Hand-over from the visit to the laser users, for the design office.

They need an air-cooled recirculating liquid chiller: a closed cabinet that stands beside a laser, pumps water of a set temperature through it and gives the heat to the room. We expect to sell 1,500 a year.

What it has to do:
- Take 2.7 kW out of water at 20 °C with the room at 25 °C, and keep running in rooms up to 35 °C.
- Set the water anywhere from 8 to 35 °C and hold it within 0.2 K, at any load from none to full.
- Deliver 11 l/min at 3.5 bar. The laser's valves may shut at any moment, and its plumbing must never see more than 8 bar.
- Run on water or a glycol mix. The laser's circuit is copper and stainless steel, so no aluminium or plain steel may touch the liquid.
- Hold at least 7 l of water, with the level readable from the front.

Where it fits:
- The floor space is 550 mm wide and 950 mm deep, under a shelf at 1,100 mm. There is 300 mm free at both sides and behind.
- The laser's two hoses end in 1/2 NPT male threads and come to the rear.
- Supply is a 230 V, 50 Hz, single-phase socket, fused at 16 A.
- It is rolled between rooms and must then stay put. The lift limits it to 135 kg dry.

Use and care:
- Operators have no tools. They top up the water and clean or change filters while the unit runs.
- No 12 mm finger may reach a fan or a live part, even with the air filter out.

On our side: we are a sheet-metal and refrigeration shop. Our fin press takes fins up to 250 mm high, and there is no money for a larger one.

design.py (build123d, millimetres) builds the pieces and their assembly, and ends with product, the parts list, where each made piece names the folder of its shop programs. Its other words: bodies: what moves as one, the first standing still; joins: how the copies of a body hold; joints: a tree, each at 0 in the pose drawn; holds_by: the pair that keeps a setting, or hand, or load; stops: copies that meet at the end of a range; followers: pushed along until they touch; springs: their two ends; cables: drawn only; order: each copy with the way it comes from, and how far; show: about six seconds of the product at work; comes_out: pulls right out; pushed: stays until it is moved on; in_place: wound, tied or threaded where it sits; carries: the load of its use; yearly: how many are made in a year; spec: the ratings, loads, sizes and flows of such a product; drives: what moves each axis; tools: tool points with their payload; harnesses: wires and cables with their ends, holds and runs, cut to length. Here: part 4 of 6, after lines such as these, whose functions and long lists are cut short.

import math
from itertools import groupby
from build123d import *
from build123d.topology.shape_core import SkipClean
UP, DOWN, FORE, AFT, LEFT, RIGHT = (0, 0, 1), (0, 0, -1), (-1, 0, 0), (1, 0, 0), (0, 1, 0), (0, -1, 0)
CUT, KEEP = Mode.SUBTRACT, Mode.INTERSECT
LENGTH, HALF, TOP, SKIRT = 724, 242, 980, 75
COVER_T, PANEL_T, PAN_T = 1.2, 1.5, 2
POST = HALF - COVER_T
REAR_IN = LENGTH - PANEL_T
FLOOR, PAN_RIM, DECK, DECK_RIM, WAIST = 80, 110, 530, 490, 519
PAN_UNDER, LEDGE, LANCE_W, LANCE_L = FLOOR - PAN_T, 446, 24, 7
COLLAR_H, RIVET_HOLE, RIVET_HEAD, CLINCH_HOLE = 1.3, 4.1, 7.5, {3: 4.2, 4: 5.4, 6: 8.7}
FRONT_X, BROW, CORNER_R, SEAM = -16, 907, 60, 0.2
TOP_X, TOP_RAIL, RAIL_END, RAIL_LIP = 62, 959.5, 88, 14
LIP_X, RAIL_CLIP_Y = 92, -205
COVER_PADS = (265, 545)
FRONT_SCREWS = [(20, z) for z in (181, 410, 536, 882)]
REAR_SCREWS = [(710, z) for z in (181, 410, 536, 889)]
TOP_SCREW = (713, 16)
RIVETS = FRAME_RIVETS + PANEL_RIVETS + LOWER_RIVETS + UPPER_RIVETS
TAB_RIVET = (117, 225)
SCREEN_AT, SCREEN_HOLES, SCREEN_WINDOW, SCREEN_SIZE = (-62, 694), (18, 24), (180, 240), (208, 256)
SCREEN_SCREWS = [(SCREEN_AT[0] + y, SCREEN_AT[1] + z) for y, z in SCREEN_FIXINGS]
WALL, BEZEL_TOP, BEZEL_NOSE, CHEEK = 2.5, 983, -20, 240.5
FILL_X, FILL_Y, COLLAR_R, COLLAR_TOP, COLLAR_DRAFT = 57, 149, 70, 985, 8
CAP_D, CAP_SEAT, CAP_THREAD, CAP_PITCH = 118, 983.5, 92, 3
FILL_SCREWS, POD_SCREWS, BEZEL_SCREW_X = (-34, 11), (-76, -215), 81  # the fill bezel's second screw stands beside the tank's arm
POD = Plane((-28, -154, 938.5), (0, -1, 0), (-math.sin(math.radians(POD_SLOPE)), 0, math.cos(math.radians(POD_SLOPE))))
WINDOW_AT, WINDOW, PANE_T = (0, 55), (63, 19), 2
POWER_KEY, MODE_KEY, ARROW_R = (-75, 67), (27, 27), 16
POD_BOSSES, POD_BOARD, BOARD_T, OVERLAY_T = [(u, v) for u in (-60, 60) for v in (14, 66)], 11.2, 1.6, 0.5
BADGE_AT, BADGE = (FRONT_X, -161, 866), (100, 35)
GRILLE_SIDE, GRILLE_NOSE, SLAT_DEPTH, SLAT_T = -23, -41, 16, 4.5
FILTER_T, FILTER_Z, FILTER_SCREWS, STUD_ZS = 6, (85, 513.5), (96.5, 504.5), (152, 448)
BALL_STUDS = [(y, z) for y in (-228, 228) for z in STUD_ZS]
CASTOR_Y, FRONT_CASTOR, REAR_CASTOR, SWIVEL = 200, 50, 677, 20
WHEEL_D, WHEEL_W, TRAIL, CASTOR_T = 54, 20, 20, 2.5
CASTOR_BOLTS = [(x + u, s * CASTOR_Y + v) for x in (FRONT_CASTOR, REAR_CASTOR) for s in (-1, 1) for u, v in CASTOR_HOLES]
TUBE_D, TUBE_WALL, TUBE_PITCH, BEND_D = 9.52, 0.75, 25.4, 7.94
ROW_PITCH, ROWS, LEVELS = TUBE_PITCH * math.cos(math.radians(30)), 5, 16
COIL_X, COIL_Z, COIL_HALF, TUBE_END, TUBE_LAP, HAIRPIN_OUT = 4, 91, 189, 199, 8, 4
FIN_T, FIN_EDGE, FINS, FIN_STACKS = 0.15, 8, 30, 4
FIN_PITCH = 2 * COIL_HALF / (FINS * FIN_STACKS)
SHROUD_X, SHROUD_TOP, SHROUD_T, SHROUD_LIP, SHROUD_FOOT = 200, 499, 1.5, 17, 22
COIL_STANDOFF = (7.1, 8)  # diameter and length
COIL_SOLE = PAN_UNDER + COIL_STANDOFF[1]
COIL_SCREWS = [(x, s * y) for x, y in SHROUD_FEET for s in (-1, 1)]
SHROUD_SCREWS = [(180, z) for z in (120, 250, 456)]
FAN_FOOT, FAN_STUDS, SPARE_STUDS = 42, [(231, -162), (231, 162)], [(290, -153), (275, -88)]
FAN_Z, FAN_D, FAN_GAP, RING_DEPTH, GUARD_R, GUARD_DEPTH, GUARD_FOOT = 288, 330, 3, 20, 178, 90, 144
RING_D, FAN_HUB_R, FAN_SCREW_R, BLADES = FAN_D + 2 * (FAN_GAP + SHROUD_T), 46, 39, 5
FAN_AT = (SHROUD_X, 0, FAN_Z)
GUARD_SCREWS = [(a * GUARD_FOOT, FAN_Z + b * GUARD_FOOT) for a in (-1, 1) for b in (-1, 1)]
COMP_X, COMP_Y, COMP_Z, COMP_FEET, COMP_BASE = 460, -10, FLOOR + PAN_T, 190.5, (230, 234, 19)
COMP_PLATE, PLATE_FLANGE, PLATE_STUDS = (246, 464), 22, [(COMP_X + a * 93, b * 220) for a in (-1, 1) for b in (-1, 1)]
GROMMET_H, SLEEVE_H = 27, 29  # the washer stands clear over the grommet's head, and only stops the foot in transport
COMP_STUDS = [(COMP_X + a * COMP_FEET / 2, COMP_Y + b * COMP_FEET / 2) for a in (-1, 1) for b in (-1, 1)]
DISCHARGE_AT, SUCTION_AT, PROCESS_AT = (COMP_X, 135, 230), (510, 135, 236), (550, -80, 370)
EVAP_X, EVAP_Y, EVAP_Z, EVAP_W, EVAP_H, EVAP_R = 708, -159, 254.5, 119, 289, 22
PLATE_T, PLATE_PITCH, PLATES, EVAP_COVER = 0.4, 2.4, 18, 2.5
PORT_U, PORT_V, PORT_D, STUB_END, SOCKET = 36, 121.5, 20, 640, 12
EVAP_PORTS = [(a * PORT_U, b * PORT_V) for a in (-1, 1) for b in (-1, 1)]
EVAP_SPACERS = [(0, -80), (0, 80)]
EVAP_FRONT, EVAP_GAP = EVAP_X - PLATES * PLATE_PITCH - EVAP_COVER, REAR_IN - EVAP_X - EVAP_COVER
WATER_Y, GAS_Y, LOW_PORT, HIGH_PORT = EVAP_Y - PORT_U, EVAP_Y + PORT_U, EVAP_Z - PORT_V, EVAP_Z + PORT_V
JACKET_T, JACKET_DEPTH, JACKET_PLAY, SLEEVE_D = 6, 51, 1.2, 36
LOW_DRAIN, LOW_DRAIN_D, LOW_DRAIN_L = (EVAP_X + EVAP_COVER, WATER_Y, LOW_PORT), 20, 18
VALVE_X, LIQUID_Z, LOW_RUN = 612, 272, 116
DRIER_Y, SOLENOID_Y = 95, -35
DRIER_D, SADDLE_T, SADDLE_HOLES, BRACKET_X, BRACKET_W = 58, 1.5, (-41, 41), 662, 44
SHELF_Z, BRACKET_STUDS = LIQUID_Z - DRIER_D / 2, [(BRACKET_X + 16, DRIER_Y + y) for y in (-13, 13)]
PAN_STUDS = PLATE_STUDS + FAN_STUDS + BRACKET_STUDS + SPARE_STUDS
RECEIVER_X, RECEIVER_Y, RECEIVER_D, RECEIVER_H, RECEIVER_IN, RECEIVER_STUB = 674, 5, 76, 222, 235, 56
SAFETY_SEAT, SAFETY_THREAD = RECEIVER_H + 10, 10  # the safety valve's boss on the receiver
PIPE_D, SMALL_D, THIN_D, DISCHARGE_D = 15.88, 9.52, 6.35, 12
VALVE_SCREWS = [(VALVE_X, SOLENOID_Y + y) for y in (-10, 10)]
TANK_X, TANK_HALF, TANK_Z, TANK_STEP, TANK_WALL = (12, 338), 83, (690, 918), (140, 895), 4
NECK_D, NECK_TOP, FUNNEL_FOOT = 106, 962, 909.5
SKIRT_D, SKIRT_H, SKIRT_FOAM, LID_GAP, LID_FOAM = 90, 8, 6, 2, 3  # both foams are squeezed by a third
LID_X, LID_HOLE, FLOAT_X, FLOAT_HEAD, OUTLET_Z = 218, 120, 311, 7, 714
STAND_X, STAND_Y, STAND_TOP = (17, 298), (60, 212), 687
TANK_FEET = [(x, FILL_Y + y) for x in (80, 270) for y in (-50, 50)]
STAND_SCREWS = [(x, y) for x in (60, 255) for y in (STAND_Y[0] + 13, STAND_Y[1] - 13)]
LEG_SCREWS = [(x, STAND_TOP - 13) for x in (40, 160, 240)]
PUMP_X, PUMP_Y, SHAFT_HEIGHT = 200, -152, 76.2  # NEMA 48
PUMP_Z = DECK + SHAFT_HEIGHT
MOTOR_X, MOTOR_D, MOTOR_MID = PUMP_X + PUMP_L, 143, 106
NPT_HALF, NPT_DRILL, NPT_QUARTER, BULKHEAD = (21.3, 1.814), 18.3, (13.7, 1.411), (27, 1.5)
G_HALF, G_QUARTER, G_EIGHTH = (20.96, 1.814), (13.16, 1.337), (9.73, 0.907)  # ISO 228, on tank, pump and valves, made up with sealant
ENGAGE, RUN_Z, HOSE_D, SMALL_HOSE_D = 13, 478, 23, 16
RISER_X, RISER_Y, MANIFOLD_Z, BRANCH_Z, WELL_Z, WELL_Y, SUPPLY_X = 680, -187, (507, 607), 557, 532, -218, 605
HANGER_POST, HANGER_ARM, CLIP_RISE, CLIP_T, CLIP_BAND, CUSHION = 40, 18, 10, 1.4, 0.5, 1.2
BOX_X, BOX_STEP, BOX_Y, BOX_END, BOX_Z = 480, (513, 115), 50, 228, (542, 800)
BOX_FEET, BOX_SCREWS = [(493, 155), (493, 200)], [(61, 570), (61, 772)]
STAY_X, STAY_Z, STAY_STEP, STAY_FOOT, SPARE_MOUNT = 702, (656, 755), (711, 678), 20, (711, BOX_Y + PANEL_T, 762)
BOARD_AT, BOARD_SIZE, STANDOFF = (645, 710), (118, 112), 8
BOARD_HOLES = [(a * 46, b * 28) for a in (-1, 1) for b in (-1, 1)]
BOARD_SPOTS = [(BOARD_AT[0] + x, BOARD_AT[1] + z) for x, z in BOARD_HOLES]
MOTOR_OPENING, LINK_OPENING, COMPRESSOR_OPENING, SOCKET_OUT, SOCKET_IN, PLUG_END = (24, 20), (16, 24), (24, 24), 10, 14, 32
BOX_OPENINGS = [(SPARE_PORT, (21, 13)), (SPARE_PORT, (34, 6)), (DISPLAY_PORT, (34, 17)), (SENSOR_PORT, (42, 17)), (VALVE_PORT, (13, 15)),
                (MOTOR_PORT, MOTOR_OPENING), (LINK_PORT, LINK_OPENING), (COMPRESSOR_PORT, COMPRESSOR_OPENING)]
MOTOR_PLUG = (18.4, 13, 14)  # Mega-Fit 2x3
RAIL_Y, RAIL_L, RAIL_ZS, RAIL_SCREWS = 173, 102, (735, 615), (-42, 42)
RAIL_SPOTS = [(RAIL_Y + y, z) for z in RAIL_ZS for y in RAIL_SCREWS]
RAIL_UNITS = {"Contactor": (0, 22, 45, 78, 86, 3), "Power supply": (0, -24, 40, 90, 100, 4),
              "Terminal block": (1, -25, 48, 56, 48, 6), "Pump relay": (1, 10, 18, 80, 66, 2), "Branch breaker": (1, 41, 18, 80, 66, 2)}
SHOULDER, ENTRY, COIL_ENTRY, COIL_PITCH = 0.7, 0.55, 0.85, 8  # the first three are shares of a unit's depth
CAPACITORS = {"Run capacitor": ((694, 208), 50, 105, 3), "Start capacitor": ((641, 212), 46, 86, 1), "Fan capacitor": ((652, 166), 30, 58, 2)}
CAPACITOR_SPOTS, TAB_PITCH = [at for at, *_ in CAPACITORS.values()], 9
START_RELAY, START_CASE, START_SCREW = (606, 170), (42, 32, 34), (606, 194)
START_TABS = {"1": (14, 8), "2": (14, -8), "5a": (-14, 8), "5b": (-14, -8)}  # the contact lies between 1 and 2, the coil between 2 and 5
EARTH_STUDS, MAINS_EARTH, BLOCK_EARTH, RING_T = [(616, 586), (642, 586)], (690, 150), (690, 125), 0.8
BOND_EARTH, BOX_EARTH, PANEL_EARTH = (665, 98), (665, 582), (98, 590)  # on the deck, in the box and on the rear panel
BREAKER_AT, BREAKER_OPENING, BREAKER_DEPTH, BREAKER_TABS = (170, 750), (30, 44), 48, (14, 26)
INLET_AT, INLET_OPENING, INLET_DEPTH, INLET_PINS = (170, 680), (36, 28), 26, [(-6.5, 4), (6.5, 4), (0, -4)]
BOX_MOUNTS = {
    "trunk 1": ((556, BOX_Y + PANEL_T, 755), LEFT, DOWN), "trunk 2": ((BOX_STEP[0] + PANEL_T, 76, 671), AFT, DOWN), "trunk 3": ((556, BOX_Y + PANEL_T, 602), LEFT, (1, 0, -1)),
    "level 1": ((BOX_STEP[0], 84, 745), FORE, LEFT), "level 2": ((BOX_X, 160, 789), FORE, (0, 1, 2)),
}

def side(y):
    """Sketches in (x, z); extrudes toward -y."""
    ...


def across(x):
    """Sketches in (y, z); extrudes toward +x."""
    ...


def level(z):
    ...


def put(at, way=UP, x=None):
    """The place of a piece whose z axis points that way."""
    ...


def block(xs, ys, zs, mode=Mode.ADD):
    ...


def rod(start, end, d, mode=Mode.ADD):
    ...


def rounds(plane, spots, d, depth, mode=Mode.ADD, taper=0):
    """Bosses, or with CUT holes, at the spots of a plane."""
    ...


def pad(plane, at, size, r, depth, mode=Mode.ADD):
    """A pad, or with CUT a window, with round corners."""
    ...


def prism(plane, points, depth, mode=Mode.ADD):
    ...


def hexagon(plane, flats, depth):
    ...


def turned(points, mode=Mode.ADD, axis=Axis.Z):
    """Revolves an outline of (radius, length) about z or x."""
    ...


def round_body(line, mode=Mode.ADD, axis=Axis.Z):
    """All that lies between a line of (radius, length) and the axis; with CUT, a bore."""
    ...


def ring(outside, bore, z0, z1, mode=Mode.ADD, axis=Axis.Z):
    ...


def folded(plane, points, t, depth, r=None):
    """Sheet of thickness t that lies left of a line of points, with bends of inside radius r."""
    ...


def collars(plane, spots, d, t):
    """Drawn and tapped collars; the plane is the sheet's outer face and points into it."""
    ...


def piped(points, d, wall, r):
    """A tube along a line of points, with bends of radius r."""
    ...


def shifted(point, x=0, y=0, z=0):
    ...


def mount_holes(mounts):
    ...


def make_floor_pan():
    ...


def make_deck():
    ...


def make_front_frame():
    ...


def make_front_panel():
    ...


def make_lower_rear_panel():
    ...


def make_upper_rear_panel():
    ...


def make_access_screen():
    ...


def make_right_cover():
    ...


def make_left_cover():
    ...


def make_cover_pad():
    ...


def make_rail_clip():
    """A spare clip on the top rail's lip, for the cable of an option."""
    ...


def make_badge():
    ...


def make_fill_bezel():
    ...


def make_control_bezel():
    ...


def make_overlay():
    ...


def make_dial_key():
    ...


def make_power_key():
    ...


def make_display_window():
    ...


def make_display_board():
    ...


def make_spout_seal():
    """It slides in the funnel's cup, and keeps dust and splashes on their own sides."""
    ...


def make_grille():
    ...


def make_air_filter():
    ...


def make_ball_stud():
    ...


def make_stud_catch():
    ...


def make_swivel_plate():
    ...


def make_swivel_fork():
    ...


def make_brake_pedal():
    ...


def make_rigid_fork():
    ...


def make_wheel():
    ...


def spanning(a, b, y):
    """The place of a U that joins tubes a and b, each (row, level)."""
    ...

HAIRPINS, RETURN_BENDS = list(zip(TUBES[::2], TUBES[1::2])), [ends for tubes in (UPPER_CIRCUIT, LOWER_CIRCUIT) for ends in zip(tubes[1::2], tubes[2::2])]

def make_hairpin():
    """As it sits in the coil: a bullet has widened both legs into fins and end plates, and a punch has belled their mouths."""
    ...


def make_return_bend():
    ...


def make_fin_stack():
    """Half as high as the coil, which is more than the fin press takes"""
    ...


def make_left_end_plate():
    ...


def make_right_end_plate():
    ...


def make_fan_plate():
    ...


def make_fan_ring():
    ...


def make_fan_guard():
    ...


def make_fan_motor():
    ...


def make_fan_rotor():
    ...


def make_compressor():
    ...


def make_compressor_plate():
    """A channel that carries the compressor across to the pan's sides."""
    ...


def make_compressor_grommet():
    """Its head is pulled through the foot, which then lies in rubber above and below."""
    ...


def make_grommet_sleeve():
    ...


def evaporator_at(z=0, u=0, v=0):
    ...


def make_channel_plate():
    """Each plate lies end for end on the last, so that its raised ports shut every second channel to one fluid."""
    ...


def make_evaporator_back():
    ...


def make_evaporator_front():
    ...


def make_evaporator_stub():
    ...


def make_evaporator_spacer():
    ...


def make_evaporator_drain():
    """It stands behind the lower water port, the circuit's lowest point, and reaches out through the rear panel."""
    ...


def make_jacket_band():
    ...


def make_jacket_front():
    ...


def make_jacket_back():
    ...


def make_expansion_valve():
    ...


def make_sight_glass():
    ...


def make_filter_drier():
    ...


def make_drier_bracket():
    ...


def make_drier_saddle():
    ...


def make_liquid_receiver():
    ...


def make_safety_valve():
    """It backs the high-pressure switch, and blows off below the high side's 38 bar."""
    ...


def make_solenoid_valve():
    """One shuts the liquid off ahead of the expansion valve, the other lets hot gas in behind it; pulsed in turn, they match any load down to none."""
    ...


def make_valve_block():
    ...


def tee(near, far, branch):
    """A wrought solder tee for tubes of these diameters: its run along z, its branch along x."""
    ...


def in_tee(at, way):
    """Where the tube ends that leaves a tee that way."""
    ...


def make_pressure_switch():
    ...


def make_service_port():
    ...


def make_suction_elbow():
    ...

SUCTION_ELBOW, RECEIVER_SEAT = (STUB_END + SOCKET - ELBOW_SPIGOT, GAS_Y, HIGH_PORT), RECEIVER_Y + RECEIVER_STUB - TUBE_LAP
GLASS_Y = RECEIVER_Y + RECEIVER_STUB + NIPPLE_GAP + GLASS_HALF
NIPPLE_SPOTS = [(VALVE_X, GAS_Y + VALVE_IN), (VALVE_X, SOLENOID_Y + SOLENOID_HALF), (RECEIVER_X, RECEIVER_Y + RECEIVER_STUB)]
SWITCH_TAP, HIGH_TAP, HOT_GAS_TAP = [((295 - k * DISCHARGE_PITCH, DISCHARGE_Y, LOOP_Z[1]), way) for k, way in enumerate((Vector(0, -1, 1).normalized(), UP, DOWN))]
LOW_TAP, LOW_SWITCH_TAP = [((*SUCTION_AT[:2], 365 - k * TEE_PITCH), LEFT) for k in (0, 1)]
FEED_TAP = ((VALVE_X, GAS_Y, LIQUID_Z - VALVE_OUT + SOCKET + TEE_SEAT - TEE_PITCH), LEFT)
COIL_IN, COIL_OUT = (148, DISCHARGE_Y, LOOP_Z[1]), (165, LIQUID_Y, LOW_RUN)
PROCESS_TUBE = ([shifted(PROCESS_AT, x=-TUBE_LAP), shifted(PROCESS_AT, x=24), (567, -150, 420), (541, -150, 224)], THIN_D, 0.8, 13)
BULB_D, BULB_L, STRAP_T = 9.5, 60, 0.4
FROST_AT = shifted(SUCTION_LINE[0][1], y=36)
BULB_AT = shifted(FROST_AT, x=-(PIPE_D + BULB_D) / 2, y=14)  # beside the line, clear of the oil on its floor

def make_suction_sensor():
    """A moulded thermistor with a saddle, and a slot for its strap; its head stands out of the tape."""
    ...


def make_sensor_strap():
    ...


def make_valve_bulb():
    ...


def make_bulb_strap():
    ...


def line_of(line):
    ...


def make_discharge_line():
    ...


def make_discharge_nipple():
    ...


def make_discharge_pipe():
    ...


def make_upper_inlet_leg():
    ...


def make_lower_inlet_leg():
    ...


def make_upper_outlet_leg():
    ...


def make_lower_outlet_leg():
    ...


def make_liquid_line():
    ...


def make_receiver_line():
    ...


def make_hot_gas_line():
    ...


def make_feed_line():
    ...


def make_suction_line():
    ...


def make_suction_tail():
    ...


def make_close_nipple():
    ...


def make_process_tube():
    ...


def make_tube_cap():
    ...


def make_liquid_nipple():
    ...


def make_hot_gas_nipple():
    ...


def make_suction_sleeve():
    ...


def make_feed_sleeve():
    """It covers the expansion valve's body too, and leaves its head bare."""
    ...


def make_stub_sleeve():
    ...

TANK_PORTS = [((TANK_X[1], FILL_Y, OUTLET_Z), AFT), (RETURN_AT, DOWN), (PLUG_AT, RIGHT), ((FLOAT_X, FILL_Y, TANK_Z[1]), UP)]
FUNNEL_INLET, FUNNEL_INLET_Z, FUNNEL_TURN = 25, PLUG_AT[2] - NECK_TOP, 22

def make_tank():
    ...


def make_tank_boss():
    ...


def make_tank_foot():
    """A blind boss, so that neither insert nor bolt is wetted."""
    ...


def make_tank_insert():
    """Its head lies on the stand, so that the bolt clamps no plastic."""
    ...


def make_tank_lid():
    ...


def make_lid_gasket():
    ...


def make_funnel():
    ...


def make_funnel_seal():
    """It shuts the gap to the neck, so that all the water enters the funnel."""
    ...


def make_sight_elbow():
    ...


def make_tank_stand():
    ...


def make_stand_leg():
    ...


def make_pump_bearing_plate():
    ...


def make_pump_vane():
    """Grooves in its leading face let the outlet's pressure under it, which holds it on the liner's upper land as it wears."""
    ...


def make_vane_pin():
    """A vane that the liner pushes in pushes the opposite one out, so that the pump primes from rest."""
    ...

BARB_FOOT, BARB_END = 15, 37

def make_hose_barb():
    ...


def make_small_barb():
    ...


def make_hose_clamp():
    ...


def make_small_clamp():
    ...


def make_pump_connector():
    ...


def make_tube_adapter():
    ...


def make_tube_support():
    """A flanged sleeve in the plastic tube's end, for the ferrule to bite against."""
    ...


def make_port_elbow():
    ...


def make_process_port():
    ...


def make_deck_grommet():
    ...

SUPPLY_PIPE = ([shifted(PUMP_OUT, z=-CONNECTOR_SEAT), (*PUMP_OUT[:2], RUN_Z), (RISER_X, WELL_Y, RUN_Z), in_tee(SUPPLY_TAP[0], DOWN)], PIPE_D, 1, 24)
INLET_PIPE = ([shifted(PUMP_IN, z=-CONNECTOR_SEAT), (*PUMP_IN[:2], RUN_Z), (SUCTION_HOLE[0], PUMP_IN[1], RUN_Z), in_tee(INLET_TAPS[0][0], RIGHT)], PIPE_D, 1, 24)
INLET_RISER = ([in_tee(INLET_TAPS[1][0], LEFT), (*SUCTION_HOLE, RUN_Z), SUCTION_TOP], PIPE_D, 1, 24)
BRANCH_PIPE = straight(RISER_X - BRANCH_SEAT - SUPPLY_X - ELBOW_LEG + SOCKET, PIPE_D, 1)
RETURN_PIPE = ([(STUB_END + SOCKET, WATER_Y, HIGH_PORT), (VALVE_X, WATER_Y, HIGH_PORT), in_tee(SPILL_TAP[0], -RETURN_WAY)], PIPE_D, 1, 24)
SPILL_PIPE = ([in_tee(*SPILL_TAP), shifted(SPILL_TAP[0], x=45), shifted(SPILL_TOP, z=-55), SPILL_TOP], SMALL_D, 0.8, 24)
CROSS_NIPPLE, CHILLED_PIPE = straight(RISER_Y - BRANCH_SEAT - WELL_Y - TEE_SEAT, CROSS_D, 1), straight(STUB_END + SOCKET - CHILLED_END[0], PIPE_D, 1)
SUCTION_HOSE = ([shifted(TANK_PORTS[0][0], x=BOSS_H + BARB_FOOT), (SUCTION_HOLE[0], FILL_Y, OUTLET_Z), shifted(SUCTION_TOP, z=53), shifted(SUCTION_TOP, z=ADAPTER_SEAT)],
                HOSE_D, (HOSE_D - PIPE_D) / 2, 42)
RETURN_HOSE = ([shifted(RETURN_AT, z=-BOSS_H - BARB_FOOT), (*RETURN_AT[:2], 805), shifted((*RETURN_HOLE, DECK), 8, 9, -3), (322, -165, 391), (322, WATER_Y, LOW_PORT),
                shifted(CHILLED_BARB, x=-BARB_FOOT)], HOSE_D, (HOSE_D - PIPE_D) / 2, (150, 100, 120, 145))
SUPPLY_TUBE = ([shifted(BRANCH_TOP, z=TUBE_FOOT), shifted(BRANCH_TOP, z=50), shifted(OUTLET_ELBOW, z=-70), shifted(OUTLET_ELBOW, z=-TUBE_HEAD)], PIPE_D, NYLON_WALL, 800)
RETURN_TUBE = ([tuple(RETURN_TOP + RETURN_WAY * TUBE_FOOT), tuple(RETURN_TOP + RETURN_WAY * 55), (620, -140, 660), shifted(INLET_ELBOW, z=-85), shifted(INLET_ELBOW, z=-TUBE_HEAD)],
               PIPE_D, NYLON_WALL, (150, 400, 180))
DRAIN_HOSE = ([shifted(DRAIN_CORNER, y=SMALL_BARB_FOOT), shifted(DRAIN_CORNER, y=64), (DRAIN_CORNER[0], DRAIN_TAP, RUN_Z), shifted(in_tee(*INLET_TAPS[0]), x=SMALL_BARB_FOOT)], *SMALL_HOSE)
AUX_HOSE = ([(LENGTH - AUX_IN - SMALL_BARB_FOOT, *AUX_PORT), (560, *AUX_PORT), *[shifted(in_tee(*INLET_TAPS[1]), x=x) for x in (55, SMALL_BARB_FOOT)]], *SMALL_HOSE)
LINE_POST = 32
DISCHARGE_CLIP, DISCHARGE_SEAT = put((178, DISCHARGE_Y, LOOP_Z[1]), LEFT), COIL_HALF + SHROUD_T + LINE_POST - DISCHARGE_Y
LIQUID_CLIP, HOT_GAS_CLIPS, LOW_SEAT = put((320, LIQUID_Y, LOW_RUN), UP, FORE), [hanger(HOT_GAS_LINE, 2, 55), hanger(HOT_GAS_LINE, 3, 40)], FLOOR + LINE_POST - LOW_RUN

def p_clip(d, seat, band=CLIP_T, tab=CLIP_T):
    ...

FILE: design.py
def steel_clip(d, seat):
    """The band goes round a cushion, and its two ends lie on each other under the screw."""
    return p_clip(d + 2 * CUSHION, seat, CLIP_BAND, 2 * CLIP_BAND)


def cushion(d):
    with BuildPart() as liner:
        rod((-7.5, 0, 0), (7.5, 0, 0), d + 2 * CUSHION)
        rod((-7.5, 0, 0), (7.5, 0, 0), d, CUT)
    return liner.part


def make_pipe_clip():
    return p_clip(PIPE_D, CLIP_RISE - CLIP_T)


def make_line_clip():
    return p_clip(BEND_D, LOW_SEAT)


def make_hot_gas_clip():
    return steel_clip(BEND_D, LOW_SEAT)


def make_hot_gas_cushion():
    return cushion(BEND_D)


def make_discharge_clip():
    return steel_clip(DISCHARGE_D, DISCHARGE_SEAT)


def make_discharge_cushion():
    return cushion(DISCHARGE_D)


def hose_ends(hose):
    """The place of the clamp at each end."""
    points = [Vector(p) for p in hose[0]]
    return [put(a, (b - a).normalized()) for a, b in (points[:2], points[:-3:-1])]


def make_supply_pipe():
    return line_of(SUPPLY_PIPE)


def make_inlet_pipe():
    return line_of(INLET_PIPE)


def make_inlet_riser():
    return line_of(INLET_RISER)


def make_branch_pipe():
    return line_of(BRANCH_PIPE)


def make_return_pipe():
    return line_of(RETURN_PIPE)


def make_cross_nipple():
    return line_of(CROSS_NIPPLE)


def make_chilled_pipe():
    return line_of(CHILLED_PIPE)


def make_spill_pipe():
    return line_of(SPILL_PIPE)


def make_suction_hose():
    return line_of(SUCTION_HOSE)


def make_hose_sleeve():
    points = SUCTION_HOSE[0]
    barb, clamp = shifted(points[0], x=0.2 - BARB_FOOT), shifted(points[0], x=8)
    with BuildPart() as sleeve:
        piped([clamp, *points[1:3], shifted(points[3], z=8)], HOSE_D + 12, 6, SUCTION_HOSE[3])
        rod(barb, clamp, HOSE_D + 17)
        rod(barb, clamp, HOSE_D + 9, CUT)
    return sleeve.part


def make_return_hose():
    return line_of(RETURN_HOSE)


def make_supply_tube():
    return line_of(SUPPLY_TUBE)


def make_return_tube():
    return line_of(RETURN_TUBE)


def make_auxiliary_hose():
    return line_of(AUX_HOSE)


def make_drain_hose():
    return line_of(DRAIN_HOSE)


# ---------------------------------------------------------------- electrics

def make_electrical_box():
    (step_x, step_y), (z0, z1), face = BOX_STEP, BOX_Z, side(BOX_Y + PANEL_T)
    with BuildPart() as box:
        folded(level(z0), [(BOX_X, BOX_END), (BOX_X, step_y), BOX_STEP, (step_x, BOX_Y), (REAR_IN, BOX_Y), (REAR_IN, BOX_Y + 20)], PANEL_T, z1 - z0)
        folded(side(215), [(BOX_X, z0 + 5), (BOX_X, DECK), (BOX_X + 22, DECK)], PANEL_T, 75)
        collars(level(DECK), BOX_FEET, 4, PANEL_T)
        collars(Plane((REAR_IN, 0, 0), LEFT, FORE), [(y, -z) for y, z in BOX_SCREWS], 4, PANEL_T)
        rounds(across(BOX_X), RAIL_SPOTS, CLINCH_HOLE[4], PANEL_T, CUT)
        rounds(face, BOARD_SPOTS, CLINCH_HOLE[3], PANEL_T, CUT)
        rounds(face, [*EARTH_STUDS, BOX_EARTH], 5, PANEL_T, CUT)
        mount_holes(BOX_MOUNTS)
        rounds(face, [SPARE_MOUNT[::2]], 4.5, PANEL_T, CUT)
        with BuildSketch(face):
            for at, opening in BOX_OPENINGS:
                with Locations(at):
                    Rectangle(*opening)
        extrude(amount=PANEL_T, mode=CUT)
    return box.part


def make_box_stay():
    """An angle on the rear panel, which the box's face lies behind."""
    y = BOX_Y - SEAM
    with BuildPart() as stay:
        folded(level(STAY_Z[0]), [(REAR_IN, y - STAY_FOOT), (REAR_IN, y), (STAY_X, y)], PANEL_T, STAY_Z[1] - STAY_Z[0])
        block((STAY_X, STAY_STEP[0]), (0, y), (STAY_Z[0], STAY_STEP[1]), CUT)
        fillet(stay.edges().filter_by(Axis.Y).group_by(Axis.X)[0], 3)
    return stay.part


def tie_mount(grip):
    with BuildPart() as mount:
        turned([(0.9, -8), (1.3, -8), (2.7, -grip), (2.2, -grip), (2.2, 0), (4.5, 0), (4.5, 1), (0.9, 1)])
        block((-3.5, 3.5), (-2, 2), (1, 4))
        block((-2.5, 2.5), (-2, 2), (1, 3), CUT)
    return mount.part


def make_deck_mount():
    return tie_mount(PAN_T)


def make_box_mount():
    return tie_mount(PANEL_T)


def make_control_board():
    with BuildPart() as board:
        pad(Plane.XY, (0, 0), BOARD_SIZE, 2, BOARD_T)
        rounds(Plane.XY, BOARD_HOLES, 3.2, BOARD_T, CUT)
    return board.part


def on_board(port):
    """A spot of the box's face in the control board's own frame; the board's parts look into the box."""
    return (BOARD_AT[0] - port[0], port[1] - BOARD_AT[1])


def on_face(port, out=0):
    return (port[0], BOX_Y - out, port[1])


def on_rail(k, y):
    return put((BOX_X + PANEL_T, RAIL_Y + y, RAIL_ZS[k]), AFT)


def make_din_rail():
    with BuildPart() as rail:  # EN 60715, 35 x 7.5
        folded(across(-RAIL_L / 2), [(-17.5, 6.5), (-13.5, 6.5), (-13.5, 0), (13.5, 0), (13.5, 6.5), (17.5, 6.5)], 1, RAIL_L, r=0.8)
        rounds(Plane.XY, [(x, 0) for x in RAIL_SCREWS], 4.5, 1, CUT)
    return rail.part


def rail_unit(name, coil=False, toggle=False):
    """A case with stepped shoulders, a row of screw clamps in each, and a foot that clips over the rail."""
    width, height, depth, clamps = RAIL_UNITS[name][2:]
    with BuildPart() as unit:
        block((-width / 2, width / 2), (-height / 2, height / 2), (4, depth * SHOULDER))
        block((-width / 2, width / 2), (-height / 4, height / 4), (4, depth))
        prism(across(-width / 2), [(-17.8, 4), (-17, 6.5), (-17.5, 6.5), (-17.5, 7.5), (17.5, 7.5), (17.5, 6.5), (17, 6.5), (17.8, 4)], width, CUT)
        with Locations((0, 0, depth * SHOULDER)), GridLocations(width / clamps, height - 12, clamps, 2):
            Hole(2.5, 2)
            Box(0.8, 5, 6, mode=CUT)
        with Locations((0, 0, depth * ENTRY)), GridLocations(width / clamps, height, clamps, 2):
            Box(5, 16, 5, mode=CUT)
        if coil:
            rounds(side(height / 4), [(s * COIL_PITCH / 2, depth * COIL_ENTRY) for s in (-1, 1)], 4, 8, CUT)
        if toggle:
            block((2 - width / 2, width / 2 - 2), (2, 7), (depth, depth + 7))
    return unit.part


def make_contactor():
    return rail_unit("Contactor", coil=True)


def make_power_supply():
    return rail_unit("Power supply")


def make_pump_relay():
    return rail_unit("Pump relay", coil=True)


def make_branch_breaker():
    return rail_unit("Branch breaker", toggle=True)


def make_terminal_block():
    return rail_unit("Terminal block")


def tabs(spots, z):
    """Quick-connect tabs 6.3 x 0.8, IEC 61210."""
    with Locations(*[(x, y, z) for x, y in spots]):
        Box(0.8, 6.3, 16)


def can_tabs(name):
    """The tabs of a capacitor's poles A and B, by name."""
    _, d, _, count = CAPACITORS[name]
    return {f"{pole}{k + 1}": (s * d / 5, (k - (count - 1) / 2) * TAB_PITCH) for pole, s in zip("AB", (-1, 1)) for k in range(count)}


def capacitor(name):
    _, d, height, _ = CAPACITORS[name]
    with BuildPart() as can:
        turned([(0, -12), (4, -12), (4, 0), (d / 2, 0), (d / 2, height), (d / 2 - 2, height), (d / 2 - 2, height - 2), (0, height - 2)])
        tabs(can_tabs(name).values(), height)
    return can.part


def make_start_relay():
    foot = START_SCREW[1] - START_RELAY[1]
    with BuildPart() as relay:
        pad(Plane.XY, (0, 0), START_CASE[:2], 3, START_CASE[2])
        block((-8, 8), (0, foot + 6), (0, PANEL_T))
        rounds(Plane.XY, [(0, foot)], 4.5, PANEL_T, CUT)
        tabs(START_TABS.values(), START_CASE[2])
    return relay.part


def snap_in_case(opening, depth):
    w, h = opening
    pad(Plane.XY, (0, 0), (w + 5, h + 5), 2, 2.5)
    pad(Plane.XY, (0, 0), (w - 0.1, h - 0.1), 1, -depth)
    prism(side(5), [(-w / 2 - 0.6, -PANEL_T), (w / 2 + 0.6, -PANEL_T), (w / 2 - 1, -9), (1 - w / 2, -9)], 10)


def motor_plug_body(play, mode=Mode.ADD):
    """The plug's nose and its two barbs."""
    w, h = MOTOR_PLUG[0] / 2 + play, MOTOR_PLUG[1] / 2 + play
    block((-w, w), (-h, h), (0, SOCKET_OUT), mode)
    prism(side(3 + play), [(-w, 2), (w, 2), (w + 0.6, 6), (-w - 0.6, 6)], 6 + 2 * play, mode)


def make_motor_socket():
    with BuildPart() as socket:
        snap_in_case(MOTOR_OPENING, SOCKET_IN)
        pad(Plane.XY, (0, 0), (22, 16), 1, SOCKET_OUT)
        motor_plug_body(0.1, CUT)
    return socket.part


def make_motor_plug():
    with BuildPart() as plug:
        motor_plug_body(0)
        pad(level(SOCKET_OUT), (0, 0), (22, 14), 1, MOTOR_PLUG[2])
        with Locations((0, 0, SOCKET_OUT + MOTOR_PLUG[2])), GridLocations(5.7, 5.7, 3, 2):
            Hole(2, 6)
    return plug.part


def make_voltage_link():
    with BuildPart() as link:
        snap_in_case(LINK_OPENING, SOCKET_IN)
        pad(Plane.XY, (0, 0), (14, 21), 1, 24)
        prism(side(3), [(-7, 6), (-10, 20), (10, 20), (7, 6)], 6)  # latches
    return link.part


def make_compressor_socket():
    with BuildPart() as socket:
        snap_in_case(COMPRESSOR_OPENING, SOCKET_IN)
        ring(23, 18, 0, SOCKET_OUT)  # M23 x 1
    return socket.part


def make_compressor_plug():
    with BuildPart() as plug:
        ring(28, 23, 3, SOCKET_OUT)
        round_body([(8.9, 3), (8.9, SOCKET_OUT), (14, SOCKET_OUT), (14, 16), (11, 17), (11, 24), (9.5, 25), (9.5, PLUG_END)])
        rounds(level(3), list(PolarLocations(14.5, 12)), 3, 14, CUT)  # grip of the coupling ring
    return plug.part


def make_option_plug():
    with BuildPart() as plug:
        pad(Plane.XY, (0, 0), (22, 12), 1.5, 12)
        pad(level(12), (0, 0), (27, 15), 1.5, 28)
        with Locations((0, 0, 40)), GridLocations(12, 0, 2, 1):
            Box(7, 10, 36, mode=CUT)
        block((-1.5, 1.5), (-8, 8), (26, 40), CUT)
    return plug.part


def make_circuit_protector():
    with BuildPart() as case:
        snap_in_case(BREAKER_OPENING, BREAKER_DEPTH)
        tabs([(a * BREAKER_TABS[0] / 2, b * BREAKER_TABS[1] / 2) for a in (-1, 1) for b in (-1, 1)], -BREAKER_DEPTH)
        block((-11, 11), (-17, 17), (-8, 2.5), CUT)
        rod((-13, 0, 0), (13, 0, 0), 3.1, CUT)
    return case.part


def make_protector_rocker():
    with BuildPart() as rocker:
        prism(across(-10.9), [(-15, 1), (0, -4), (15, -3), (15, 3), (0, 4), (-14, 9)], 21.8)
        rod((-12.9, 0, 0), (12.9, 0, 0), 3)
    return rocker.part


def make_mains_inlet():
    with BuildPart() as inlet:  # IEC 60320 C20
        snap_in_case(INLET_OPENING, INLET_DEPTH)
        tabs(INLET_PINS, -INLET_DEPTH)
        pad(level(2.5), (0, 0), (29, 21), 3, -21, CUT)
        with Locations(*[(x, y, -11) for x, y in INLET_PINS]):
            Box(4.8, 1.8, 16)
    return inlet.part


# ---------------------------------------------------------------- standard parts

def screw(d, length, head, height, socket):
    with BuildPart() as part:
        with BuildSketch(Plane.XZ):
            with BuildLine():
                dome = SagittaArc((head / 4, height), (head / 2, height * 0.25), height / 8)
                Polyline(dome @ 1, (head / 2, 0), (d / 2, 0), (d / 2, -length), (0, -length), (0, height), dome @ 0)
            make_face()
        revolve()
        with BuildSketch(level(height)):
            if socket:
                RegularPolygon(socket / 2, 6, major_radius=False)
            else:
                Rectangle(d * 0.9, d / 5)
                Rectangle(d / 5, d * 0.9)
        extrude(amount=-height * 0.65, mode=CUT)
    return part.part


def bolt(d, length, flats, height):
    with BuildPart() as part:
        hexagon(Plane.XY, flats, height)
        rod((0, 0, 0), (0, 0, -length), d)
    return part.part


def set_screw(d, length):
    with BuildPart() as part:
        rod((0, 0, 0), (0, 0, -length), d)
    return part.part


def nut(d, flats, height):
    with BuildPart() as part:
        hexagon(Plane.XY, flats, height)
        Hole(d / 2)
    return part.part


def make_band_nut():
    with BuildPart() as part:
        hexagon(Plane.XY, 7, 3.2)
        round_body([(3.3, 3.2), (2.8, 5)])
        Hole(2)
    return part.part


def flange_nut(d, flats, height, flange):
    with BuildPart() as part:
        hexagon(Plane.XY, flats, height)
        round_body([(flange / 2, 0), (flange / 2, 1), (flats / 2, 2)])
        Hole(d / 2)
    return part.part


def washer(bore, outside, height):
    with BuildPart() as part:
        ring(outside, bore, 0, height)
    return part.part


def clinch_nut(d, body, height):
    with BuildPart() as part:
        ring(body, d, 0, height)
        ring(CLINCH_HOLE[d], d, -0.9, 0)
    return part.part


def make_blind_rivet():
    grip = PANEL_T + PAN_T
    with BuildPart() as rivet:
        turned([(1, 0), (RIVET_HEAD / 2, 0), (RIVET_HOLE / 2, -1), (RIVET_HOLE / 2, -grip), (3, -grip), (3, -grip - 1), (2, -grip - 3), (1, -grip - 3)])
    return rivet.part


def o_ring(bore, cord):
    with BuildPart() as seal:
        Torus((bore + cord) / 2, cord / 2)
    return seal.part


# ---------------------------------------------------------------- assembly

SIDES = (-1, 1)
PUMP_AT, MOTOR_AT, RELIEF_AT = (PUMP_X, PUMP_Y, PUMP_Z), (MOTOR_X, PUMP_Y, PUMP_Z), (RISER_X, RISER_Y, BRANCH_Z)
FORKS, PEDAL_Y = [Location((FRONT_CASTOR, s * CASTOR_Y, 0), SWIVEL) for s in SIDES], -WHEEL_W / 2 - 1.1 - CASTOR_T
BOND_STUDS = [(on_face(BOX_EARTH), LEFT), ((LENGTH, *PANEL_EARTH), FORE)]
FILTER_BACK = GRILLE_NOSE + SLAT_DEPTH + FILTER_T

if __name__ == "__main__":
    m5_screw, m4_screw, m3_screw, tapping_screw = screw(5, 10, 9.5, 2.75, 3), screw(4, 8, 8, 3.1, 0), screw(3, 6, 5.6, 2.4, 0), screw(2.9, 9.5, 5.5, 2.4, 0)
    filter_screw, valve_screw, m6_bolt = screw(2.9, 16, 5.5, 2.4, 0), screw(4, 30, 8, 3.1, 0), bolt(6, 10, 10, 4)
    long_m6_bolt, m8_nut, bulkhead_nut = bolt(6, 12, 10, 4), flange_nut(8, 13, 8, 17.9), nut(BULKHEAD[0], 32, 6)
    m8_washer, m6_washer, filter_washer = washer(8.4, 24, 2), washer(6.4, 12, 1.6), washer(3.2, 14, 1)
    m6_clinch, m4_clinch, standoff = clinch_nut(6, 11, 4), clinch_nut(4, 7.9, 2), washer(3, CLINCH_HOLE[3], STANDOFF)
    long_stud, short_stud, pan_stud, coil_standoff = washer(0, 8, 45), washer(0, 8, 16), washer(0, 5, 12), washer(4, *COIL_STANDOFF)
    pipe_clip, hot_gas_clip, hot_gas_cushion = make_pipe_clip(), make_hot_gas_clip(), make_hot_gas_cushion()
    hanger_post, line_post = nut(4, 7, HANGER_POST), nut(4, 7, LINE_POST)
    discharge_tee, gas_tee, water_tee = tee(DISCHARGE_D, DISCHARGE_D, THIN_D), tee(PIPE_D, PIPE_D, THIN_D), tee(PIPE_D, PIPE_D, SMALL_D)
    close_nipple, discharge_nipple, street_elbow, pressure_switch = make_close_nipple(), make_discharge_nipple(), make_suction_elbow(), make_pressure_switch()
    rivet, wheel, swivel_plate, swivel_fork, pedal, rigid_fork = make_blind_rivet(), make_wheel(), make_swivel_plate(), make_swivel_fork(), make_brake_pedal(), make_rigid_fork()
    fin_stack, hairpin, return_bend, grommet, sleeve = make_fin_stack(), make_hairpin(), make_return_bend(), make_compressor_grommet(), make_grommet_sleeve()
    channel_plate, stub, spacer, nipple, service_port = make_channel_plate(), make_evaporator_stub(), make_evaporator_spacer(), make_liquid_nipple(), make_service_port()
    tank_boss, tank_foot, tank_insert, sight_elbow, barb = make_tank_boss(), make_tank_foot(), make_tank_insert(), make_sight_elbow(), make_hose_barb()
    bearing_plate, vane, vane_pin = make_pump_bearing_plate(), make_pump_vane(), make_vane_pin()
    connector, adapter, elbow, port = make_pump_connector(), make_tube_adapter(), make_port_elbow(), make_process_port()
    large_clamp, small_clamp, deck_grommet, din_rail = make_hose_clamp(), make_small_clamp(), make_deck_grommet(), make_din_rail()
    ball_stud, stud_catch, cover_pad, small_barb = make_ball_stud(), make_stud_catch(), make_cover_pad(), make_small_barb()
    stub_sleeve, deck_mount, box_mount, earth_stud, m5_nut = make_stub_sleeve(), make_deck_mount(), make_box_mount(), washer(0, 5, 15), flange_nut(5, 8, 5, 11.8)
    solenoid_valve, tube_support = make_solenoid_valve(), make_tube_support()
    fan, pump, relief, pod = put(FAN_AT, AFT), Location(PUMP_AT), put(RELIEF_AT, AFT), Location(POD)

    assembly = Compound(children=[
        Location() * make_floor_pan(),  # Floor pan-1
        Location() * make_deck(),  # Deck-1
        Location() * make_front_frame(),  # Front frame-1
        Location() * make_front_panel(),  # Front panel-1
        Location() * make_lower_rear_panel(),  # Lower rear panel-1
        Location() * make_upper_rear_panel(),  # Upper rear panel-1
        *[put((x, s * POST, z), (0, s, 0)) * rivet for x, z in RIVETS for s in SIDES],  # Rivet
        *[Location((TAB_RIVET[0], s * TAB_RIVET[1], DECK + PANEL_T)) * rivet for s in SIDES],  # Rivet
        put((LENGTH, *SCREEN_AT), AFT) * make_access_screen(),  # Access screen-1
        *[put((LENGTH + COVER_T, y, z), AFT) * m4_screw for y, z in SCREEN_SCREWS],  # Screen screw

        Location() * make_right_cover(),  # Right cover-1
        Location() * make_left_cover(),  # Left cover-1
        *[Location((x, 0, TOP - 14.5)) * cover_pad for x in COVER_PADS],  # Cover pad
        *[put((x, s * HALF, z), (0, s, 0)) * m5_screw for s in SIDES for x, z in FRONT_SCREWS + REAR_SCREWS],  # Cover screw
        *[Location((TOP_SCREW[0], s * TOP_SCREW[1], TOP)) * m5_screw for s in SIDES],  # Cover screw
        put(BADGE_AT, FORE) * make_badge(),  # Badge-1
        Location((LIP_X, RAIL_CLIP_Y, TOP_RAIL - 3)) * make_rail_clip(),  # Rail clip-1
        Location() * make_fill_bezel(),  # Fill bezel-1
        Location((FILL_X, FILL_Y, CAP_SEAT)) * make_spout_seal(),  # Spout seal-1
        Location() * make_control_bezel(),  # Control bezel-1
        *[Location((BEZEL_SCREW_X, y, TOP_RAIL + WALL)) * m4_screw for y in FILL_SCREWS + POD_SCREWS],  # Bezel screw
        pod * make_overlay(),  # Overlay-1
        pod * make_dial_key(),  # Dial key-1
        pod * Location(POWER_KEY) * make_power_key(),  # Power key-1
        pod * Location((*WINDOW_AT, -PANE_T)) * make_display_window(),  # Display window-1

        pod * Location((0, 0, -POD_BOARD - BOARD_T)) * make_display_board(),  # Display board-1
        *[pod * put((u, v, -POD_BOARD - BOARD_T), DOWN) * tapping_screw for u, v in POD_BOSSES],  # Display screw
        Location() * make_grille(),  # Grille-1
        Location() * make_air_filter(),  # Air filter-1
        *[put((FILTER_BACK, 0, z), AFT) * filter_washer for z in FILTER_SCREWS],  # Filter washer
        *[put((FILTER_BACK + 1, 0, z), AFT) * filter_screw for z in FILTER_SCREWS],  # Filter screw
        *[put((-2, y, z), AFT) * ball_stud for y, z in BALL_STUDS],  # Ball stud
        *[put((0, y, z), AFT) * stud_catch for y, z in BALL_STUDS],  # Stud catch

        *[Location((FRONT_CASTOR, s * CASTOR_Y, 0)) * swivel_plate for s in SIDES],  # Swivel plate
        *[place * swivel_fork for place in FORKS],  # Swivel fork
        *[place * Location((TRAIL, PEDAL_Y, WHEEL_D / 2)) * pedal for place in FORKS],  # Brake pedal
        *[place * put((TRAIL, 0, WHEEL_D / 2), LEFT) * wheel for place in FORKS],  # Front wheel
        *[Location((REAR_CASTOR, s * CASTOR_Y, 0)) * rigid_fork for s in SIDES],  # Rigid fork
        *[put((REAR_CASTOR, s * CASTOR_Y, WHEEL_D / 2), LEFT) * wheel for s in SIDES],  # Rear wheel
        *[Location((x, y, FLOOR)) * m6_clinch for x, y in CASTOR_BOLTS],  # Castor nut
        *[Location((x, y, PAN_UNDER)) * pan_stud for x, y in PAN_STUDS],  # Pan stud
        *[Location((x, y, PAN_UNDER)) * coil_standoff for x, y in COIL_SCREWS],  # Coil standoff
        *[put((x, y, PAN_UNDER - CASTOR_T), DOWN) * m6_bolt for x, y in CASTOR_BOLTS],  # Castor bolt

        Location() * make_left_end_plate(),  # Left end plate-1
        Location() * make_right_end_plate(),  # Right end plate-1
        *[put((COIL_X, COIL_HALF - k * FINS * FIN_PITCH, COIL_Z + j * LEVELS / 2 * TUBE_PITCH), RIGHT) * fin_stack for k in range(FIN_STACKS) for j in (0, 1)],  # Fin stack
        *[spanning(a, b, -COIL_HALF - HAIRPIN_OUT) * hairpin for a, b in HAIRPINS],  # Hairpin
        *[spanning(a, b, TUBE_END + 1) * return_bend for a, b in RETURN_BENDS],  # Return bend
        Location() * make_fan_plate(),  # Fan plate-1
        *[put((SHROUD_X, s * y, z), AFT) * m4_screw for y, z in SHROUD_SCREWS for s in SIDES],  # Fan plate screw
        *[Location((x, y, COIL_SOLE + SHROUD_T)) * m4_screw for x, y in COIL_SCREWS],  # Coil screw
        *[Location((x, y, FLOOR + SHROUD_T)) * m5_nut for x, y in FAN_STUDS],  # Fan plate nut
        fan * make_fan_ring(),  # Fan ring-1
        fan * make_fan_guard(),  # Fan guard-1
        fan * make_fan_motor(),  # Fan motor-1
        fan * make_fan_rotor(),  # Fan rotor-1
        *[fan * spot * Location((0, 0, GUARD_DEPTH + 2)) * m4_screw for spot in PolarLocations(FAN_SCREW_R, 4)],  # Fan motor screw
        *[put((SHROUD_X - SHROUD_T, y, z), FORE) * m6_clinch for y, z in GUARD_SCREWS],  # Guard nut
        *[put((SHROUD_X + 6, y, z), AFT) * long_m6_bolt for y, z in GUARD_SCREWS],  # Guard bolt

        Location((COMP_X, 0, FLOOR)) * make_compressor_plate(),  # Compressor plate-1
        *[Location((x, y, COMP_Z)) * m5_nut for x, y in PLATE_STUDS],  # Plate nut
        Location((COMP_X, COMP_Y, COMP_Z)) * make_compressor(),  # Compressor-1
        *[Location((x, y, FLOOR)) * long_stud for x, y in COMP_STUDS],  # Compressor stud
        *[Location((x, y, COMP_Z)) * grommet for x, y in COMP_STUDS],  # Compressor grommet
        *[Location((x, y, COMP_Z)) * sleeve for x, y in COMP_STUDS],  # Grommet sleeve
        *[Location((x, y, COMP_Z + SLEEVE_H)) * m8_washer for x, y in COMP_STUDS],  # Compressor washer
        *[Location((x, y, COMP_Z + SLEEVE_H + 2)) * m8_nut for x, y in COMP_STUDS],  # Compressor nut
        evaporator_at(-EVAP_COVER) * make_evaporator_back(),  # Evaporator back-1
        *[evaporator_at(k * PLATE_PITCH) * Rot(0, 0, 180 * k) * channel_plate for k in range(PLATES)],  # Channel plate
        evaporator_at(PLATES * PLATE_PITCH) * make_evaporator_front(),  # Evaporator front-1
        *[evaporator_at(EVAP_X - EVAP_FRONT, u, v) * stub for u, v in EVAP_PORTS],  # Evaporator stub
        *[evaporator_at(EVAP_X - REAR_IN, u, v) * spacer for u, v in EVAP_SPACERS],  # Evaporator spacer
        *[put((LENGTH, EVAP_Y + u, EVAP_Z + v), AFT) * m5_screw for u, v in EVAP_SPACERS],  # Evaporator screw
        put(LOW_DRAIN, AFT) * make_evaporator_drain(),  # Evaporator drain-1
        put(shifted(LOW_DRAIN, x=LOW_DRAIN_L), AFT) * washer(13.5, 18, 1.5),  # Drain washer-1
        put(shifted(LOW_DRAIN, x=LOW_DRAIN_L + 1.5), AFT) * bolt(G_QUARTER[0], 12, 19, 6),  # Drain plug-1
        evaporator_at(-EVAP_COVER) * make_jacket_band(),  # Jacket band-1
        evaporator_at(JACKET_DEPTH - EVAP_COVER) * make_jacket_front(),  # Jacket front-1
        evaporator_at(EVAP_X - REAR_IN) * make_jacket_back(),  # Jacket back-1
        Location((VALVE_X, GAS_Y, LIQUID_Z)) * make_expansion_valve(),  # Expansion valve-1
        put(BULB_AT, LEFT) * make_valve_bulb(),  # Valve bulb-1
        put(shifted(BULB_AT, y=BULB_L / 2), LEFT) * make_bulb_strap(),  # Bulb strap-1
        put(FROST_AT, LEFT) * make_suction_sensor(),  # Suction sensor-1
        put(FROST_AT, LEFT) * make_sensor_strap(),  # Sensor strap-1
        put((VALVE_X, SOLENOID_Y, LIQUID_Z), LEFT) * solenoid_valve,  # Liquid valve-1
        put((RECEIVER_X, GLASS_Y, LIQUID_Z), LEFT, DOWN) * make_sight_glass(),  # Sight glass-1
        put((VALVE_X, DRIER_Y, LIQUID_Z), LEFT) * make_filter_drier(),  # Filter drier-1
        Location() * make_drier_bracket(),  # Drier bracket-1
        *[Location((x, y, FLOOR + PANEL_T)) * m5_nut for x, y in BRACKET_STUDS],  # Bracket nut
        Location((VALVE_X, DRIER_Y, SHELF_Z)) * make_drier_saddle(),  # Drier saddle-1
        *[Location((VALVE_X + x, DRIER_Y, SHELF_Z + SADDLE_T)) * m4_screw for x in SADDLE_HOLES],  # Saddle screw
        *[put((x, y, LIQUID_Z), LEFT) * nipple for x, y in NIPPLE_SPOTS],  # Liquid nipple
        put((VALVE_X, SOLENOID_Y, LOW_RUN), LEFT) * solenoid_valve,  # Hot gas valve-1
        Location((VALVE_X, SOLENOID_Y, FLOOR)) * make_valve_block(),  # Valve block-1
        *[put((x, y, PAN_UNDER), DOWN) * valve_screw for x, y in VALVE_SCREWS],  # Valve screw
        Location() * make_hot_gas_nipple(),  # Hot gas nipple-1
        *[put(at, FORE, way) * discharge_tee for at, way in (SWITCH_TAP, HIGH_TAP)],  # Discharge tee
        put(HOT_GAS_TAP[0], FORE, HOT_GAS_TAP[1]) * tee(DISCHARGE_D, DISCHARGE_D, BEND_D),  # Bypass tee-1
        *[put(in_tee(at, FORE), FORE) * discharge_nipple for at, _ in (SWITCH_TAP, HIGH_TAP)],  # Discharge nipple
        *[put(at, UP, way) * gas_tee for at, way in (LOW_TAP, LOW_SWITCH_TAP)],  # Gas tee
        put(FEED_TAP[0], UP, FEED_TAP[1]) * tee(PIPE_D, PIPE_D, BEND_D),  # Feed tee-1
        *[Location(in_tee(at, UP)) * close_nipple for at, _ in (FEED_TAP, LOW_SWITCH_TAP)],  # Close nipple
        put(in_tee(*SWITCH_TAP), SWITCH_TAP[1]) * pressure_switch,  # Pressure switch-1
        put(in_tee(*LOW_SWITCH_TAP), LEFT) * pressure_switch,  # Low pressure switch-1
        *[put(in_tee(at, way), way) * service_port for at, way in (HIGH_TAP, LOW_TAP)],  # Service port
        Location(SUCTION_ELBOW) * street_elbow,  # Suction elbow-1
        Location() * make_discharge_line(),  # Discharge line-1
        put(in_tee(COIL_IN, AFT), AFT) * make_discharge_pipe(),  # Discharge pipe-1
        Location(COIL_IN) * tee(TUBE_D, TUBE_D, DISCHARGE_D),  # Coil inlet tee-1
        Location() * make_upper_inlet_leg(),  # Upper inlet leg-1
        Location() * make_lower_inlet_leg(),  # Lower inlet leg-1
        Location() * make_upper_outlet_leg(),  # Upper outlet leg-1
        Location() * make_lower_outlet_leg(),  # Lower outlet leg-1
        put(COIL_OUT, AFT, UP) * tee(TUBE_D, BEND_D, TUBE_D),  # Coil outlet tee-1
        Location() * make_liquid_line(),  # Liquid line-1
        Location((RECEIVER_X, RECEIVER_Y, FLOOR)) * make_liquid_receiver(),  # Liquid receiver-1
        Location((RECEIVER_X, RECEIVER_Y, FLOOR + SAFETY_SEAT)) * make_safety_valve(),  # Safety valve-1
        put((RECEIVER_X, RECEIVER_Y, PAN_UNDER), DOWN) * m8_nut,  # Receiver nut-1
        Location() * make_receiver_line(),  # Receiver line-1
        Location() * make_hot_gas_line(),  # Hot gas line-1
        Location() * make_feed_line(),  # Feed line-1
        Location() * make_suction_line(),  # Suction line-1
        Location(shifted(SUCTION_AT, z=-SOCKET)) * make_suction_tail(),  # Suction tail-1
        Location() * make_process_tube(),  # Process tube-1
        hose_ends(PROCESS_TUBE)[1] * Rot(180, 0, 0) * make_tube_cap(),  # Tube cap-1
        Location() * make_suction_sleeve(),  # Suction sleeve-1
        Location() * make_feed_sleeve(),  # Feed sleeve-1
        *[evaporator_at(JACKET_DEPTH + JACKET_T - EVAP_COVER, u, v) * stub_sleeve for u, v in EVAP_PORTS],  # Stub sleeve

        Location() * make_tank_stand(),  # Tank stand-1
        *[put((x, y, DECK - PAN_T), DOWN) * m4_screw for x, y in STAND_SCREWS],  # Stand screw
        Location() * make_stand_leg(),  # Stand leg-1
        *[put((x, STAND_Y[1], z), LEFT) * m4_screw for x, z in LEG_SCREWS],  # Leg screw
        Location() * make_tank(),  # Tank-1
        *[put(at, way) * tank_boss for at, way in TANK_PORTS],  # Tank boss
        *[Location((x, y, STAND_TOP)) * tank_foot for x, y in TANK_FEET],  # Tank foot
        *[Location((x, y, STAND_TOP)) * tank_insert for x, y in TANK_FEET],  # Tank insert
        *[put((x, y, STAND_TOP - PANEL_T), DOWN) * m6_washer for x, y in TANK_FEET],  # Tank washer
        *[put((x, y, STAND_TOP - PANEL_T - 1.6), DOWN) * long_m6_bolt for x, y in TANK_FEET],  # Tank bolt
        Location((LID_X, FILL_Y, TANK_Z[1] + LID_GAP)) * make_tank_lid(),  # Tank lid-1
        Location((LID_X, FILL_Y, TANK_Z[1] + LID_GAP)) * make_lid_gasket(),  # Lid gasket-1
        Location((FILL_X, FILL_Y, FUNNEL_FOOT)) * make_funnel_seal(),  # Funnel seal-1
        Location((FILL_X, FILL_Y, NECK_TOP), FUNNEL_TURN) * make_funnel(),  # Funnel-1
